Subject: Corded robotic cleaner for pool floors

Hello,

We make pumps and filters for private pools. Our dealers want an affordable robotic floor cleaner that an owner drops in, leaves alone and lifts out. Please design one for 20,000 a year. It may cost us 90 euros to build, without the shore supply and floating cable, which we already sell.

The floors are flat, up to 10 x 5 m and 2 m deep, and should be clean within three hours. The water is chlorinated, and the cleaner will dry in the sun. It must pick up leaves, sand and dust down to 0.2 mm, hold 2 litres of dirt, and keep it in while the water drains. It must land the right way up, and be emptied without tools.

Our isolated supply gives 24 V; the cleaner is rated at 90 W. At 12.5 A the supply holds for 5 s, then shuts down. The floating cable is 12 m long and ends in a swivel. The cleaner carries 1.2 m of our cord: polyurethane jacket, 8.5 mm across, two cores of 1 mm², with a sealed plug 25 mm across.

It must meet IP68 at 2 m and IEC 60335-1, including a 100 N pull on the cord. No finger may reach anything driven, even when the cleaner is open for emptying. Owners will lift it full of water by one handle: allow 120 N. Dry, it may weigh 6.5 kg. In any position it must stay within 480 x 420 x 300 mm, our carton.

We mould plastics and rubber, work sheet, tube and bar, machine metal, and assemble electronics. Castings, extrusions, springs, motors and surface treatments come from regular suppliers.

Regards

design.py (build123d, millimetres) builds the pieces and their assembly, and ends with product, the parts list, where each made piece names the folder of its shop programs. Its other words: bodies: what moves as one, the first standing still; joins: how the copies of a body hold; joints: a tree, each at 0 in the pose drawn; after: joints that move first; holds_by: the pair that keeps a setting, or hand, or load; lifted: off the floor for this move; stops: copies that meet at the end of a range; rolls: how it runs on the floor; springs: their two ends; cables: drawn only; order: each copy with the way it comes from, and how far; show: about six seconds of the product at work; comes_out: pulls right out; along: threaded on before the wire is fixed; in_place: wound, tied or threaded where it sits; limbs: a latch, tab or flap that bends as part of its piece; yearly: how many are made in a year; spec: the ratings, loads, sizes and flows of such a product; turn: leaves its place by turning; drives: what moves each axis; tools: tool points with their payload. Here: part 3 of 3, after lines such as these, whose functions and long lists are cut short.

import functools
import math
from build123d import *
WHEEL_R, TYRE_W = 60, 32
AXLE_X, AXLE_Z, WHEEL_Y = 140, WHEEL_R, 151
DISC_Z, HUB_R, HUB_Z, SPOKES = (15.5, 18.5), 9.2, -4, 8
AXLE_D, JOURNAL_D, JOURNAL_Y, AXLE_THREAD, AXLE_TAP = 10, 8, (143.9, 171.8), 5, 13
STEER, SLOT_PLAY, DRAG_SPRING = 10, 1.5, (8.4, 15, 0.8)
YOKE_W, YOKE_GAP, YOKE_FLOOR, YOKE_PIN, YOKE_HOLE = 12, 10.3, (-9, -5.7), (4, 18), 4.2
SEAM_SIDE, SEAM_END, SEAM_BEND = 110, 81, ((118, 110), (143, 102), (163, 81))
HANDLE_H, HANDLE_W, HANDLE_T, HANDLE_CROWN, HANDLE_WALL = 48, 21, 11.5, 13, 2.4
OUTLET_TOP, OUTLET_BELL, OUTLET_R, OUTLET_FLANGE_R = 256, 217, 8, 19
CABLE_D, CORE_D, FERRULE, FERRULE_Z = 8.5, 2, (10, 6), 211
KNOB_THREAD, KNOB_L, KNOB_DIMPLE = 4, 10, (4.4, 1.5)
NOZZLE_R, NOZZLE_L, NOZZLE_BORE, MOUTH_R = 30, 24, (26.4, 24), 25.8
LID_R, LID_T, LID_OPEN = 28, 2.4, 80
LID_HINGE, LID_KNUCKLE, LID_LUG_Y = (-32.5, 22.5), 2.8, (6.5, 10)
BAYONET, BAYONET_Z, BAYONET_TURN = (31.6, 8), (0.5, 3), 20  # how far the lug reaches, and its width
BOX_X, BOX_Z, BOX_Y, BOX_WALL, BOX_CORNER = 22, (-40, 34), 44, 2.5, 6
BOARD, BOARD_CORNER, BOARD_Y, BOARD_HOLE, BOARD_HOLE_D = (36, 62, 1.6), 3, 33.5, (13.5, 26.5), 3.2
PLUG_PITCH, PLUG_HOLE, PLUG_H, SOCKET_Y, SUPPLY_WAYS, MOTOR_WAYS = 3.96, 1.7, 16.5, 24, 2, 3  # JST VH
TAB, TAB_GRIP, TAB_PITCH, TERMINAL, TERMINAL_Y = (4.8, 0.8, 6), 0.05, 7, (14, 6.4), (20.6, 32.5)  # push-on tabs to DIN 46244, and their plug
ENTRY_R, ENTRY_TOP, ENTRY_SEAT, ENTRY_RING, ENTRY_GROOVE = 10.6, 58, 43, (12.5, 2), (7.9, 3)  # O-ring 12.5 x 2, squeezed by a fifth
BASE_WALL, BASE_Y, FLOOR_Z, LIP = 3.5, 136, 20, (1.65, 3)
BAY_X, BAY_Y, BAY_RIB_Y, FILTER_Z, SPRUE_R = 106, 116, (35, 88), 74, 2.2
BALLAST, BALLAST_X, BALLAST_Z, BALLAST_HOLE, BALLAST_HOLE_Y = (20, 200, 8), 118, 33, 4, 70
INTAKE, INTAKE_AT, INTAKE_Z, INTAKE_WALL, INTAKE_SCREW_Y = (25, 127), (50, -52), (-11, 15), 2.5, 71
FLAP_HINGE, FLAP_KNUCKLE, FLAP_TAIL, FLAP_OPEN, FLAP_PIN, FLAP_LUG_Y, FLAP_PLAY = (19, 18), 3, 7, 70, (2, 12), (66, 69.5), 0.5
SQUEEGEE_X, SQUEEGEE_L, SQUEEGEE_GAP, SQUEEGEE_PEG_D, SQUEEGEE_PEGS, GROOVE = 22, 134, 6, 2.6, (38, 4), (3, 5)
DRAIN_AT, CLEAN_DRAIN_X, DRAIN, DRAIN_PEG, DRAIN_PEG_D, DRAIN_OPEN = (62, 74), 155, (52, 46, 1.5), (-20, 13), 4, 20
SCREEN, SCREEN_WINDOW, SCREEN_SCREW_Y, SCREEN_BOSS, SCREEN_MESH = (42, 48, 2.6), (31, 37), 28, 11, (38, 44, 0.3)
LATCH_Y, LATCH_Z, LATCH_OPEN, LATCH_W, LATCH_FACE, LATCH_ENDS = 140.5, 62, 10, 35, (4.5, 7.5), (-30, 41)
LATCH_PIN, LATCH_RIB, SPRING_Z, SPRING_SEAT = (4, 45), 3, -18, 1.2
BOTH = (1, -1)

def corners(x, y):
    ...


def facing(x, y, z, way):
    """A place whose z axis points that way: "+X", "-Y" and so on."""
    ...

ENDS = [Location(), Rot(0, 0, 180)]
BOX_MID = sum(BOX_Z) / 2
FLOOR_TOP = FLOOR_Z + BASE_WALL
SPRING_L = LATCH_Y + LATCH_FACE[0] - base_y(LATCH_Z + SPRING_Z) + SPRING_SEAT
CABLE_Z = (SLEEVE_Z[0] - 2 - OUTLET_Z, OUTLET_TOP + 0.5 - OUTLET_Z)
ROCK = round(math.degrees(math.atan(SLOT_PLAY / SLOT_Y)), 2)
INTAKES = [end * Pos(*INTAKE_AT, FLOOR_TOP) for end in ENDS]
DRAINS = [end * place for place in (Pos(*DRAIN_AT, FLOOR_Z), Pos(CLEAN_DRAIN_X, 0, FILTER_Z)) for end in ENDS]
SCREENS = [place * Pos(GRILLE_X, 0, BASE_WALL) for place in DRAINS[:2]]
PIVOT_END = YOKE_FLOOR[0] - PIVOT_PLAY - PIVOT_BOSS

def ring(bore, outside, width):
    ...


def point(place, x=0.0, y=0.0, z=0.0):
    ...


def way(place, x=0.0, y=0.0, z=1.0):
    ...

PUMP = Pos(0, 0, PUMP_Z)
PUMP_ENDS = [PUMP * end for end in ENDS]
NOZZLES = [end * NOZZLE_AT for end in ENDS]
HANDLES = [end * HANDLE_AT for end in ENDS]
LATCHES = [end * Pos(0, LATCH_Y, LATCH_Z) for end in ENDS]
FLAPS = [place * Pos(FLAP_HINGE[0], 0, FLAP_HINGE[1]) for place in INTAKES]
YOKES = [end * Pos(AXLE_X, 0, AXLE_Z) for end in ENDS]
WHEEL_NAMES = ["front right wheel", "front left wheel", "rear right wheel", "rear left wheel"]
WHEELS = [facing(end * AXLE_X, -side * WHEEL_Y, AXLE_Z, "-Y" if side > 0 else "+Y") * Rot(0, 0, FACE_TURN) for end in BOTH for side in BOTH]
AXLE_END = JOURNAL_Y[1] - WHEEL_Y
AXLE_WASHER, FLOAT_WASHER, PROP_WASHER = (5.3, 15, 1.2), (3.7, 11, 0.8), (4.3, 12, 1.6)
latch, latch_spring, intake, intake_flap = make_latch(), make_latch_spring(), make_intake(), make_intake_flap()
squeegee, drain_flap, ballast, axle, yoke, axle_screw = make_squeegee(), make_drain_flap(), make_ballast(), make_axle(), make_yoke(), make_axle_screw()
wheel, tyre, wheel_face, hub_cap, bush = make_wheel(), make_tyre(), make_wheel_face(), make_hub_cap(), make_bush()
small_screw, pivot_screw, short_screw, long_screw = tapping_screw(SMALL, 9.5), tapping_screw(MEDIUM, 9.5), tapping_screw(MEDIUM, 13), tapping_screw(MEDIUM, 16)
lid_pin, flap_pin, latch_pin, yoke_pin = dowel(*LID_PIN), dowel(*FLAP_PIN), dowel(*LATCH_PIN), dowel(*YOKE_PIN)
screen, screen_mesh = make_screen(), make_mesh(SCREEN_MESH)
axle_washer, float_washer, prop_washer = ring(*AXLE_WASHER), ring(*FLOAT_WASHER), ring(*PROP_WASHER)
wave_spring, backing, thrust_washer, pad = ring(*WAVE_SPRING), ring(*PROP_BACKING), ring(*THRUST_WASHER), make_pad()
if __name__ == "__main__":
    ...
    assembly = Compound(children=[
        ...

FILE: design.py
        *[place * intake_flap for place in FLAPS],  # Intake flap
        *[place * end * facing(0, FLAP_LUG_Y[1], 0, "-Y") * flap_pin for place in FLAPS for end in ENDS],  # Flap pin
        *[end * Pos(SQUEEGEE_X, INTAKE_AT[1], FLOOR_Z) * squeegee for end in ENDS],  # Squeegee
        *[place * drain_flap for place in DRAINS],  # Drain flap
        *[place * screen for place in SCREENS],  # Drain screen
        *[place * screen_mesh for place in SCREENS],  # Drain mesh
        *[place * facing(0, side * SCREEN_SCREW_Y, -BASE_WALL, "-Z") * short_screw for place in SCREENS for side in BOTH],  # Screen screw
        *[Pos(end * BALLAST_X, 0, BALLAST_Z) * ballast for end in BOTH],  # Ballast
        *[Pos(x, y, BALLAST_Z + BALLAST[2]) * long_screw for x, y in corners(BALLAST_X, BALLAST_HOLE_Y)],  # Ballast screw
        *[place * Rot(0, 0, 90) * axle for place in YOKES],  # Axle
        *[place * yoke for place in YOKES],  # Axle yoke
        *[place * facing(-YOKE_PIN[1] / 2, 0, 0, "+X") * yoke_pin for place in YOKES],  # Yoke pin
        *[place * facing(0, 0, PIVOT_END, "-Z") * float_washer for place in YOKES],  # Pivot washer
        *[place * facing(0, 0, PIVOT_END - FLOAT_WASHER[2], "-Z") * pivot_screw for place in YOKES],  # Pivot screw
        *[place * Pos(0, 0, JOURNAL_Y[0] - WHEEL_Y) * thrust_washer for place in WHEELS],  # Thrust washer
        WHEELS[2] * Pos(0, 0, AXLE_END - DRAG_SPRING[2]) * ring(*DRAG_SPRING),  # Drag spring-1
        *[place * wheel for place in WHEELS],  # Wheel
        *[place * tyre for place in WHEELS],  # Tyre
        *[place * end * bush for end in (facing(0, 0, HUB_Z, "+Z"), facing(0, 0, DISC_Z[1], "-Z")) for place in WHEELS],  # Wheel bush
        *[place * wheel_face for place in WHEELS],  # Wheel face
        *[place * hub_cap for place in WHEELS],  # Hub cap
        *[place * Pos(0, 0, AXLE_END) * axle_washer for place in WHEELS],  # Axle washer
        *[place * Pos(0, 0, AXLE_END + AXLE_WASHER[2]) * axle_screw for place in WHEELS],  # Axle screw
    ])


def copies(name, *numbers):
    """copies("Tyre", 4) are Tyre-1 to Tyre-4; copies("Tyre", 3, 4) the last two."""
    first, last = numbers if len(numbers) == 2 else (1, numbers[0])
    return [f"{name}-{k}" for k in range(first, last + 1)]


def made(folder, material, finish, **more):
    return {"folder": folder, "material": material, "finish": finish, **more}


def stainless(name, **more):
    return {"bought": name, "material": "stainless steel 316", "finish": "stainless steel", **more}


def pump_end(k):
    """The steps that put one end cap together."""
    out = [1 if k == 1 else -1, 0, 0]
    back = [-out[0], 0, 0]
    return {"group": f"end cap {k}", "steps": [
        {"put": [f"End cap-{k}"]},
        {"put": [f"Lip seal-{k}"], "from": out, "travel": 12},
        {"put": [f"Wave washer-{k}"], "from": back, "travel": 18},
        {"put": [f"Cap O-ring-{k}"], "from": back, "travel": 12}]}


def each(places, names, axis, travel):
    """One step for each place: its share of the named copies comes in along that axis of the place."""
    share = len(names) // len(places)
    return [{"put": names[k * share:(k + 1) * share], "from": way(place, *axis), "travel": travel} for k, place in enumerate(places)]


X, Y, Z, MINUS_X, MINUS_Y, MINUS_Z = (1, 0, 0), (0, 1, 0), (0, 0, 1), (-1, 0, 0), (0, -1, 0), (0, 0, -1)
BLUE, BLACK, GREY = "#08a9d8 plastic", "#1c1c1e plastic", "#5c5a62 plastic"
MOTOR = "frameless brushed DC motor 24 V 90 W, 2800 rpm, 54 x 84, with a thermal cut-out of 110 C"
LIFT = 110
PLUG_Y = BOARD_Y + BOARD[2] + PLUG_H
SUPPLY_PLUS, MOTOR_PLUS = -1, 1  # the red core goes to pin 1 of its socket, which lies on this side along X
DRAIN_NAMES = ["front drain", "rear drain", "front clean drain", "rear clean drain"]


def core(side, red_side, *points):
    """One core of 1 mm2 inside the motor housing, through points (x, y, z, direction) about the shaft."""
    return {"d": CORE_D, "finish": "red plastic" if side == red_side else "black plastic", "through": [["top", point(PUMP, side * x, y, z), [side * d[0], *d[1:]]] for x, y, z, d in points]}


def round_the_board(end, pin_x):
    """The way of a core past the upper (1) or lower (-1) edge of the board, and over in a loop into its plug."""
    edge, plug, out_x = BOX_MID + end * (BOARD[1] / 2 + 1.6), BOX_MID + end * SOCKET_Y, pin_x + 10
    turn = edge - end * 1.4
    return [(8, BOARD_Y + 2, edge, (0.2, 1, 0)), (10, BOX_Y - 2, turn, (0.35, 1, 0)), (out_x, PLUG_Y, turn, Y),
            ((out_x + pin_x) / 2, PLUG_Y + 6.2, (turn + plug) / 2, (pin_x - out_x, 0, plug - turn)), (pin_x, PLUG_Y, plug, MINUS_Y)]


product = {
    "name": "Twin-jet robotic pool floor cleaner",
    "yearly": 20000,
    "pieces": {
        "Base": made("base", "ABS", BLACK),
        "Shell": made("shell", "ASA", BLUE),
        "Handle": made("handle", "ABS", "#9c98a2 paint"),
        "Cable outlet": made("cable_outlet", "TPU", "#85828c plastic"),
        "Nozzle collar": made("nozzle_collar", "ABS", BLACK),
        "Nozzle": made("nozzle", "ABS", BLACK),
        "Nozzle lid": made("nozzle_lid", "acetal (POM)", BLACK),
        "Float": made("float", "foam", "white foam"),
        "Motor housing": made("motor_housing", "PP-GF30", "#d8d8d4 plastic"),
        "End cap": made("end_cap", "PP-GF30", "#d8d8d4 plastic"),
        "Pump shaft": made("pump_shaft", "stainless steel 316", "stainless steel"),
        "Propeller": made("propeller", "PP-GF30", BLACK),
        "Duct": made("duct", "ABS", BLACK),
        "Box lid": made("box_lid", "PP-GF30", "#d8d8d4 plastic"),
        "Box seal": made("box_seal", "rubber NBR", "black rubber"),
        "Control board": made("control_board", "FR4", "green plastic"),
        "Motor clamp": made("motor_clamp", "ABS", BLACK),
        "Filter frame": made("filter_frame", "PP", "#8d9096 plastic"),
        "Filter mesh": made("filter_mesh", "fabric", "white fabric"),
        "Latch": made("latch", "acetal (POM)", BLACK),
        "Latch spring": made("latch_spring", "stainless steel 304", "stainless steel"),
        "Intake": made("intake", "ABS", BLACK),
        "Intake flap": made("intake_flap", "acetal (POM)", "white plastic"),
        "Squeegee": made("squeegee", "rubber EPDM", "black rubber"),
        "Drain flap": made("drain_flap", "silicone", "grey rubber"),
        "Drain screen": made("drain_screen", "PP", "#8d9096 plastic"),
        "Drain mesh": made("drain_mesh", "fabric", "white fabric"),
        "Axle yoke": made("axle_yoke", "acetal (POM)", "white plastic"),
        "Ballast": made("ballast", "stainless steel 316", "stainless steel"),
        "Axle": made("axle", "stainless steel 316", "stainless steel"),
        "Wheel": made("wheel", "PP", BLACK),
        "Tyre": made("tyre", "TPE", "black rubber"),
        "Wheel bush": made("wheel_bush", "acetal (POM)", BLACK),
        "Wheel face": made("wheel_face", "ASA", GREY),
        "Hub cap": made("hub_cap", "PP", "#2a292e plastic"),
        "Motor stator": {"bought": MOTOR, "material": "steel", "finish": "zinc steel", "grams": 450},
        "Motor armature": {"bought": MOTOR, "material": "steel", "finish": "copper", "grams": 380},
        "Bearing outer ring": {"bought": "BEARING 608"},  # slides in its seat; the balls that tie it to the inner ring are left undrawn
        "Bearing inner ring": {"bought": "BEARING 608"},
        "Lip seal": {"bought": "twin-lip shaft seal 8 x 22 x 7, NBR with stainless spring", "material": "rubber NBR", "finish": "black rubber", "grams": 4},
        "Cap O-ring": {"bought": "ORING 54x2.5", "material": "rubber NBR"},
        "Wave washer": {"bought": "wave spring washer for a 608 bearing, 15.8 x 21.7, 25 N at 1 mm", "material": "spring steel", "finish": "blackened steel", "grams": 0.4},  # drawn flat
        "Supply cable": {"bought": "floating supply cord 2 x 1 mm2, 8.5 across, with a crimped ferrule; 1.2 m to the sealed plug of an in-line swivel", "material": "TPU", "finish": "black rubber", "grams": 6},
        "Entry O-ring": {"bought": "ORING 12.5x2", "material": "rubber NBR"},
        "Filter seal": {"bought": "edge seal with a wiper fin for a 2 mm flange, EPDM of 45 Shore A, joined to a ring of 1170", "material": "rubber EPDM", "finish": "black rubber", "grams": 22},
        "Drag spring": stainless("wave spring washer 8.4 x 15, 25 N at 0.8 mm, 1.8 free", grams=0.3),  # drawn flat
        "Terminal plug": {"bought": "two-way plug with flag receptacles 4.8 x 0.8, 15 A", "material": "PA6", "finish": "white plastic", "grams": 2},
        "Clamp pad": {"bought": "self-adhesive EPDM sponge strip 6 x 2, 60 long", "material": "foam", "finish": "black foam", "grams": 0.1},
        "Supply socket": {"bought": "JST B2P-VH header, 10 A", "material": "PA6", "finish": "white plastic", "grams": 0.6},
        "Supply plug": {"bought": "JST VHR-2N plug with crimp contacts, 10 A", "material": "PA6", "finish": "white plastic", "grams": 0.9},
        "Motor socket": {"bought": "JST B3P-VH header, 10 A", "material": "PA6", "finish": "white plastic", "grams": 0.9},
        "Motor plug": {"bought": "JST VHR-3N plug with crimp contacts, 10 A", "material": "PA6", "finish": "white plastic", "grams": 1.2},
        "Nozzle knob": {"bought": "thumb screw M4 x 10, black polyamide", "material": "PA6", "finish": BLACK, "grams": 1,
                        "threads": [{"male": True, "d": KNOB_THREAD, "pitch": 0.7, "from": [0, 0, 0], "to": [0, 0, -KNOB_L]}]},
        **{name: stainless("TAPPING 2.9x9.5") for name in ("Collar screw", "Board screw")},
        **{name: stainless("TAPPING 3.5x13") for name in ("Cap screw", "Duct screw", "Float screw", "Intake screw", "Screen screw")},
        "Pivot screw": stainless("TAPPING 3.5x9.5"),
        **{name: stainless("TAPPING 3.5x16") for name in ("Handle screw", "Box screw", "Clamp screw", "Ballast screw")},
        "Axle screw": stainless("button head screw ISO 7380 M5 x 10 with locking patch", grams=2.3,
                                threads=[{"male": True, "d": AXLE_THREAD, "pitch": 0.8, "from": [0, 0, 0], "to": [0, 0, -10]}]),
        "Axle washer": stainless("large washer ISO 7093 M5", grams=1.5),
        **{name: stainless("large washer ISO 7093 M3.5", grams=0.5) for name in ("Float washer", "Pivot washer")},
        "Propeller washer": stainless("thick washer DIN 7349 M4", grams=1.2),
        "Backing washer": stainless("ISO7089 M6"),
        "Thrust washer": stainless("ISO7089 M8"),
        "Propeller nut": stainless("ISO10511 M4"),
        "Yoke pin": stainless("hinge pin 4 x 18, knurled at one end", grams=1.8),
        "Lid pin": stainless("hinge pin 2 x 20, knurled at one end", grams=0.5),
        "Flap pin": stainless("hinge pin 2 x 12, knurled at one end", grams=0.3),
        "Latch pin": stainless("hinge pin 4 x 45, knurled at one end", grams=4.5),
    },
    "bodies": {
        "base": ["Base-1"],
        "top": ["Shell-1", "Cable outlet-1", "Motor housing-1", "Motor stator-1", "Supply cable-1", "Entry O-ring-1", "Terminal plug-1", "Box lid-1", "Box seal-1", "Control board-1",
                "Supply socket-1", "Supply plug-1", "Motor socket-1", "Motor plug-1", *copies("Cap screw", 8),
                *[c for name in ("Handle", "Nozzle collar", "Nozzle", "Nozzle knob", "Lid pin", "Float", "End cap", "Cap O-ring", "Bearing outer ring", "Wave washer", "Lip seal", "Duct", "Motor clamp", "Clamp pad") for c in copies(name, 2)],
                *[c for name in ("Handle screw", "Collar screw", "Float washer", "Float screw", "Duct screw", "Box screw", "Board screw", "Clamp screw") for c in copies(name, 4)]],
        "rotor": ["Pump shaft-1", "Motor armature-1", *[c for name in ("Bearing inner ring", "Backing washer", "Propeller", "Propeller washer", "Propeller nut") for c in copies(name, 2)]],
        "filter": ["Filter frame-1", "Filter mesh-1", "Filter seal-1", *copies("Drain flap", 3, 4)],
        "steering yoke": ["Axle yoke-2", "Yoke pin-2", "Pivot washer-2", "Pivot screw-2"],
        "steering axle": ["Axle-2", "Drag spring-1", *copies("Thrust washer", 3, 4), *copies("Axle washer", 3, 4), *copies("Axle screw", 3, 4)],
        **{name: [f"{piece}-{k}" for piece in ("Wheel", "Tyre", "Wheel bush", "Wheel face", "Hub cap")] + [f"Wheel bush-{k + 4}"] for k, name in enumerate(WHEEL_NAMES, 1)},
        "front lid": ["Nozzle lid-1"], "rear lid": ["Nozzle lid-2"],
        "front flap": ["Intake flap-1"], "rear flap": ["Intake flap-2"],
        "left latch": ["Latch-1"], "right latch": ["Latch-2"],
    },
    "joins": [
        ["Motor armature-1", "Pump shaft-1", "press"], ["Terminal plug-1", "Motor stator-1", "press"], ["Cable outlet-1", "Supply cable-1", "overmould"],
        ["Filter frame-1", "Filter mesh-1", "overmould"], ["Filter seal-1", "Filter frame-1", "clamp"],
        *[join for name in ("Supply", "Motor") for join in ([f"{name} socket-1", "Control board-1", "solder"], [f"{name} plug-1", f"{name} socket-1", "snap"])],
        *[join for k in (1, 2) for join in (
            [f"Bearing inner ring-{k}", "Pump shaft-1", "press"], [f"Lip seal-{k}", f"End cap-{k}", "press"],
            [f"Clamp pad-{k}", f"Motor clamp-{k}", "glue"], [f"Lid pin-{k}", f"Nozzle-{k}", "press"], [f"Latch pin-{k}", "Base-1", "press"],
            [f"Flap pin-{2 * k - 1}", f"Intake-{k}", "press"], [f"Flap pin-{2 * k}", f"Intake-{k}", "press"],
            [f"Squeegee-{k}", "Base-1", "snap"], [f"Drain flap-{k}", "Base-1", "snap"], [f"Drain flap-{k + 2}", "Filter frame-1", "snap"],
            [f"Drain screen-{k}", f"Drain mesh-{k}", "overmould"], [f"Yoke pin-{k}", f"Axle yoke-{k}", "press"])],
        *[join for k in (1, 2, 3, 4) for join in (
            [f"Tyre-{k}", f"Wheel-{k}", "overmould"], [f"Wheel bush-{k}", f"Wheel-{k}", "snap"], [f"Wheel bush-{k + 4}", f"Wheel-{k}", "snap"],
            [f"Wheel face-{k}", f"Wheel-{k}", "snap"], [f"Hub cap-{k}", f"Wheel face-{k}", "snap"])],
    ],
    "joints": [
        # Top and filter are lifted right out by hand; when down, the latches' hooks hold the top
        {"name": "top", "type": "slide", "on": "base", "moves": "top", "at": [0, 0, SEAM_SIDE], "axis": Z, "range": [0, LIFT], "comes_out": True,
         "after": {"left latch": LATCH_OPEN, "right latch": LATCH_OPEN}, "holds_by": "hand"},
        {"name": "filter", "type": "slide", "on": "base", "moves": "filter", "at": [0, 0, FILTER_Z], "axis": Z, "range": [0, 50], "comes_out": True,
         "after": {"left latch": LATCH_OPEN, "right latch": LATCH_OPEN, "top": LIFT}, "holds_by": "hand"},
        {"name": "pump", "type": "hinge", "on": "top", "moves": "rotor", "at": point(PUMP), "axis": X},
        # The dragging wheel swings the rear axle square going forward and to full lock in reverse. It rocks, as far as the slots' edges, only when a bump lifts the cleaner
        {"name": "steering", "type": "hinge", "on": "base", "moves": "steering yoke", "at": point(YOKES[1], z=YOKE_FLOOR[0]), "axis": Z, "range": [0, STEER], "holds_by": "load"},
        {"name": "rocking", "type": "hinge", "on": "steering yoke", "moves": "steering axle", "at": point(YOKES[1]), "axis": X, "range": [-ROCK, ROCK], "holds_by": "load", "lifted": True},
        *[{"name": name, "type": "hinge", "on": "base" if k < 2 else "steering axle", "moves": name, "at": point(WHEELS[k], z=TYRE_W / 2), "axis": Y} for k, name in enumerate(WHEEL_NAMES)],
        *[{"name": name, "type": "hinge", "on": "top", "moves": name, "at": point(place, LID_HINGE[0], 0, LID_HINGE[1]), "axis": way(place, *MINUS_Y), "range": [0, LID_OPEN], "holds_by": "load"}
          for name, place in zip(("front lid", "rear lid"), NOZZLES)],
        *[{"name": name, "type": "hinge", "on": "base", "moves": name, "at": point(place), "axis": way(place, *Y), "range": [0, FLAP_OPEN], "holds_by": "load"}
          for name, place in zip(("front flap", "rear flap"), FLAPS)],
        *[{"name": name, "type": "hinge", "on": "base", "moves": name, "at": point(place), "axis": way(place, *MINUS_X), "range": [0, LATCH_OPEN]}
          for name, place in zip(("left latch", "right latch"), LATCHES)],
    ],
    "limbs": [{"name": name, "of": f"Drain flap-{k}", "box": [[DRAIN_PEG[0] + 6, -DRAIN[1], -DRAIN[2] - 1], [DRAIN[0], DRAIN[1], 1]],
               "at": point(place, DRAIN_PEG[0] + 6), "axis": way(place, *Y), "range": [0, DRAIN_OPEN]} for k, (name, place) in enumerate(zip(DRAIN_NAMES, DRAINS), 1)],
    "stops": [
        {"joint": "top", "at": 0, "between": ["Shell-1", "Base-1"]},
        {"joint": "filter", "at": 0, "between": ["Filter frame-1", "Base-1"]},
        *[{"joint": "steering", "at": at, "between": ["Axle-2", "Base-1"]} for at in (0, STEER)],
        *[{"joint": name, "at": at, "between": [f"Nozzle lid-{k}", f"Nozzle-{k}"]} for k, name in enumerate(("front lid", "rear lid"), 1) for at in (0, LID_OPEN)],
        *[{"joint": name, "at": at, "between": [f"Intake flap-{k}", f"Intake-{k}"]} for k, name in enumerate(("front flap", "rear flap"), 1) for at in (0, FLAP_OPEN)],
        *[{"joint": name, "at": at, "between": [f"Latch-{k}", "Base-1"]} for k, name in enumerate(("left latch", "right latch"), 1) for at in (0, LATCH_OPEN)],
    ],
    "springs": [{"copy": f"Latch spring-{k}", "from": ["base", point(place, 0, LATCH_FACE[0] - SPRING_L, SPRING_Z)], "to": [name, point(place, 0, LATCH_FACE[0], SPRING_Z)]}
                for k, (name, place) in enumerate(zip(("left latch", "right latch"), LATCHES), 1)],
    # The peak is what the controller's limit of 6.25 A gives
    "drives": [{"joint": "pump", "by": ["Motor stator-1", "Motor armature-1"], "rated": 0.22, "peak": 0.38, "speed": 2800 * 6, "brake": False}],
    "tools": [{"on": "Base-1", "at": [0, 0, FLOOR_TOP], "payload_kg": 1.5}],

    "rolls": {"along": X, "wheels": [[name, f"Tyre-{k}"] for k, name in enumerate(WHEEL_NAMES, 1)]},
    # Rails: 24 V, 3.75 A running and 6.25 A at a start, from the isolated 150 W supply on shore, by the floating cable (2 x 1 mm2) and a 5 A fuse on the board;
    #   5 V, 10 mA, from the board's regulator, for its controller. The switch on shore is the stop button: it cuts the 24 V rail.
    # Pump motor: a bridge of four MOSFETs of 60 V and 35 A on the board, by two leads of 1 mm2 from the motor socket to the terminal plug. It has no brake and no encoder.
    # Sensor: a shunt of 10 milliohms under the bridge, read by the controller, which stops on a jam, on dry running and at the end of the cycle.
    # The cord's plug, 25 across, passes the hole in the shell. It mates with the swivel of the 12 m floating cable, which takes the 15 turns an hour and belongs to the supply
    "cables": [
        *[core(side, SUPPLY_PLUS, (1.1, 0, ENTRY_SEAT + CABLE_Z[0], MINUS_Z), (1.1, 0, BOX_Z[1] + 1.7, MINUS_Z), (1.8, 6.1, BOX_Z[1] - 4.4, (0.2, 1, 0)), *round_the_board(1, PLUG_PITCH / 2)) for side in BOTH],
        *[core(side, MOTOR_PLUS, (TAB_PITCH / 2, BOARD_Y - 4.2, -TERMINAL[1] / 2, MINUS_Z), (6.6, BOARD_Y - 4.2, BOX_Z[0] + 10.5, (0.15, 0, -1)), *round_the_board(-1, PLUG_PITCH)) for side in BOTH],
    ],
    "order": [
        pump_end(1), pump_end(2),
        {"group": "rotor", "steps": [{"put": ["Pump shaft-1"]}, {"put": ["Motor armature-1"], "from": X, "travel": 140}]},
        {"group": "board", "steps": [{"put": ["Control board-1"]}, {"put": ["Supply socket-1", "Motor socket-1"], "from": Y, "travel": 6}]},
        {"group": "box lid", "steps": [{"put": ["Box lid-1"]}, {"put": ["Box seal-1"], "from": MINUS_Y, "travel": 14}]},
        {"group": "cord", "steps": [
            {"put": ["Supply cable-1"]},
            {"put": ["Cable outlet-1"], "from": Z, "travel": 75},
            {"put": ["Entry O-ring-1"], "from": MINUS_Z, "travel": 14}]},
        {"group": "pump unit", "steps": [
            {"put": ["Motor housing-1"]},
            {"put": ["@cord"], "from": Z, "travel": 22},  # its cores and their plug are led out through the box while the bore is empty
            {"put": ["Motor stator-1"], "from": MINUS_X, "travel": 95},
            {"put": ["@rotor"], "from": MINUS_X, "travel": 150},
            *each(PUMP_ENDS, [f"Bearing {name} ring-{k}" for k in (1, 2) for name in ("outer", "inner")], X, 56),
            *each(PUMP_ENDS, ["@end cap 1", "@end cap 2"], X, 62),
            *each(PUMP_ENDS, copies("Cap screw", 8), X, 15),
            {"put": ["Terminal plug-1"], "from": Y, "travel": 26},
            {"put": ["@board"], "from": Y, "travel": 15},
            {"put": copies("Board screw", 4), "from": Y, "travel": 20},
            {"put": ["Supply plug-1", "Motor plug-1"], "from": Y, "travel": 10},
            {"put": ["@box lid"], "from": Y, "travel": 15},
            {"put": copies("Box screw", 4), "from": Y, "travel": 18},
            *[step for name in ("Backing washer", "Propeller", "Propeller washer", "Propeller nut") for step in each(PUMP_ENDS, copies(name, 2), X, 25)],
            *each(PUMP_ENDS, copies("Duct", 2), X, 50),
            *each(PUMP_ENDS, copies("Duct screw", 4), X, 15)]},
        *[{"group": f"nozzle {k}", "steps": [
            {"put": [f"Nozzle-{k}"]},
            {"put": [f"Nozzle lid-{k}"], "from": way(place), "travel": 12},
            {"put": [f"Lid pin-{k}"], "from": Y, "travel": 50}]} for k, place in enumerate(NOZZLES, 1)],
        *[{"group": f"strap {k}", "steps": [{"put": [f"Motor clamp-{k}"]}, {"put": [f"Clamp pad-{k}"], "from": Z, "travel": 42}]} for k in (1, 2)],
        {"group": "top", "steps": [
            {"put": ["Shell-1"]},
            *each(NOZZLES, copies("Nozzle collar", 2), Z, 90),
            *each(NOZZLES, copies("Collar screw", 4), MINUS_Z, 12),
            *[{**step, "turn": {"at": point(place), "axis": way(place), "angle": BAYONET_TURN}} for place, step in zip(NOZZLES, each(NOZZLES, ["@nozzle 1", "@nozzle 2"], Z, 90))],
            *each(NOZZLES, copies("Nozzle knob", 2), MINUS_X, 12),
            *each(HANDLES, copies("Handle", 2), Z, 30),
            *each(HANDLES, copies("Handle screw", 4), MINUS_Z, 20),
            {"put": copies("Float", 2), "from": MINUS_Z, "travel": 90},
            {"put": copies("Float washer", 4), "from": MINUS_Z, "travel": 70},
            {"put": copies("Float screw", 4), "from": MINUS_Z, "travel": 85},
            {"put": ["@pump unit"], "from": MINUS_Z, "travel": 180},
            {"put": ["@strap 1", "@strap 2"], "from": MINUS_Z, "travel": 75},
            {"put": copies("Clamp screw", 4), "from": MINUS_Z, "travel": 90}]},
        *[{"group": f"intake {k}", "steps": [
            {"put": [f"Intake-{k}"]},
            {"put": [f"Intake flap-{k}"], "from": Z, "travel": 10},
            {"put": [f"Flap pin-{2 * k - 1}"], "from": way(place, *Y), "travel": 20},
            {"put": [f"Flap pin-{2 * k}"], "from": way(place, *MINUS_Y), "travel": 20}]} for k, place in enumerate(INTAKES, 1)],
        *[{"group": name, "steps": [
            {"put": [f"Wheel-{k}"]},
            {"put": [f"Tyre-{k}"], "from": way(place), "travel": 40},
            {"put": [f"Wheel bush-{k}"], "from": way(place, *MINUS_Z), "travel": 10},
            {"put": [f"Wheel bush-{k + 4}"], "from": way(place), "travel": 22},
            {"put": [f"Wheel face-{k}"], "from": way(place), "travel": 20}]} for k, (name, place) in enumerate(zip(WHEEL_NAMES, WHEELS), 1)],
        {"group": "filter", "steps": [
            {"put": ["Filter frame-1"]},
            {"put": ["Filter mesh-1"], "from": MINUS_Z, "travel": 5},  # this frame and the screens are moulded onto their mesh
            {"put": ["Filter seal-1"], "in_place": "wound"},
            {"put": copies("Drain flap", 3, 4), "from": MINUS_Z, "travel": 20}]},
        *[{"group": f"screen {k}", "steps": [{"put": [f"Drain screen-{k}"]}, {"put": [f"Drain mesh-{k}"], "from": MINUS_Z, "travel": 5}]} for k in (1, 2)],
        {"put": ["Base-1"]},
        {"put": ["@intake 1", "@intake 2", "@screen 1", "@screen 2"], "from": Z, "travel": 105},
        {"put": [*copies("Intake screw", 4), *copies("Screen screw", 4)], "from": MINUS_Z, "travel": 22},
        {"put": [*copies("Squeegee", 2), *copies("Drain flap", 2)], "from": MINUS_Z, "travel": 25},
        {"put": copies("Ballast", 2), "from": Z, "travel": 85},
        {"put": copies("Ballast screw", 4), "from": Z, "travel": 90},
        {"put": copies("Axle yoke", 2), "from": Z, "travel": 75},
        *[{"put": copies(name, 2), "from": MINUS_Z, "travel": 40} for name in ("Pivot washer", "Pivot screw")],
        {"put": copies("Axle", 2), "from": MINUS_Y, "travel": 320},
        *each(YOKES, copies("Yoke pin", 2), X, 20),
        {"put": ["@filter"], "from": Z, "travel": 45},
        {"put": ["@top"], "from": Z, "travel": 60},
        *[step for name in ("Latch spring", "Latch") for step in each(LATCHES, copies(name, 2), Y, 25)],
        *each(LATCHES, copies("Latch pin", 2), X, 75),
        *each(WHEELS, copies("Thrust washer", 4), Z, 30),
        *each(WHEELS, [f"@{name}" for name in WHEEL_NAMES], Z, 35),
        {"put": ["Drag spring-1"], "from": MINUS_Y, "travel": 25},
        *[step for name in ("Axle washer", "Axle screw", "Hub cap") for step in each(WHEELS, copies(name, 4), Z, 25)],
    ],
    "show": [
        {"move": {"pump": 360, "rear lid": LID_OPEN, "front flap": FLAP_OPEN, "rear flap": FLAP_OPEN}, "seconds": 0.6},
        {"move": {"pump": 2160, "roll": 450}, "seconds": 1.8, "steady": True},
        {"move": {"rear lid": 0, "front flap": 0, "rear flap": 0}, "seconds": 0.5},
        {"move": {"pump": 1800, "front lid": LID_OPEN, "front flap": FLAP_OPEN, "rear flap": FLAP_OPEN, "steering": STEER}, "seconds": 0.7},
        {"move": {"pump": 0, "roll": 0}, "seconds": 1.8, "steady": True},
        {"move": {"front lid": 0, "front flap": 0, "rear flap": 0, "steering": 0}, "seconds": 0.6},
    ],
    "spec": {
        "size": [400, 368, 256], "grams": 5500,
        "volts": 24, "watts": 90, "ip": 68,
        "flows": [{"of": "water", "bar": 0.05, "in": point(intake, z=INTAKE_Z[0] + 3), "out": point(nozzle, z=NOZZLE_L - 3), "bore": 20,
                   "open": {flap: FLAP_OPEN, lid: LID_OPEN}, "shut": {flap: 0, lid: 0}}
                  for intake, nozzle, flap, lid in zip(INTAKES, NOZZLES, ("front flap", "rear flap"), ("front lid", "rear lid"))],
        "loads": [{"on": f"Handle-{k}", "newtons": 120, "way": Z, "at": point(place, z=HANDLE_H - HANDLE_T)} for k, place in enumerate(HANDLES, 1)]  # lifted full of water
        + [{"on": "Supply cable-1", "newtons": 100, "way": Z, "at": [0, 0, OUTLET_TOP]}],  # the cord's pull test of IEC 60335-1
    },
}
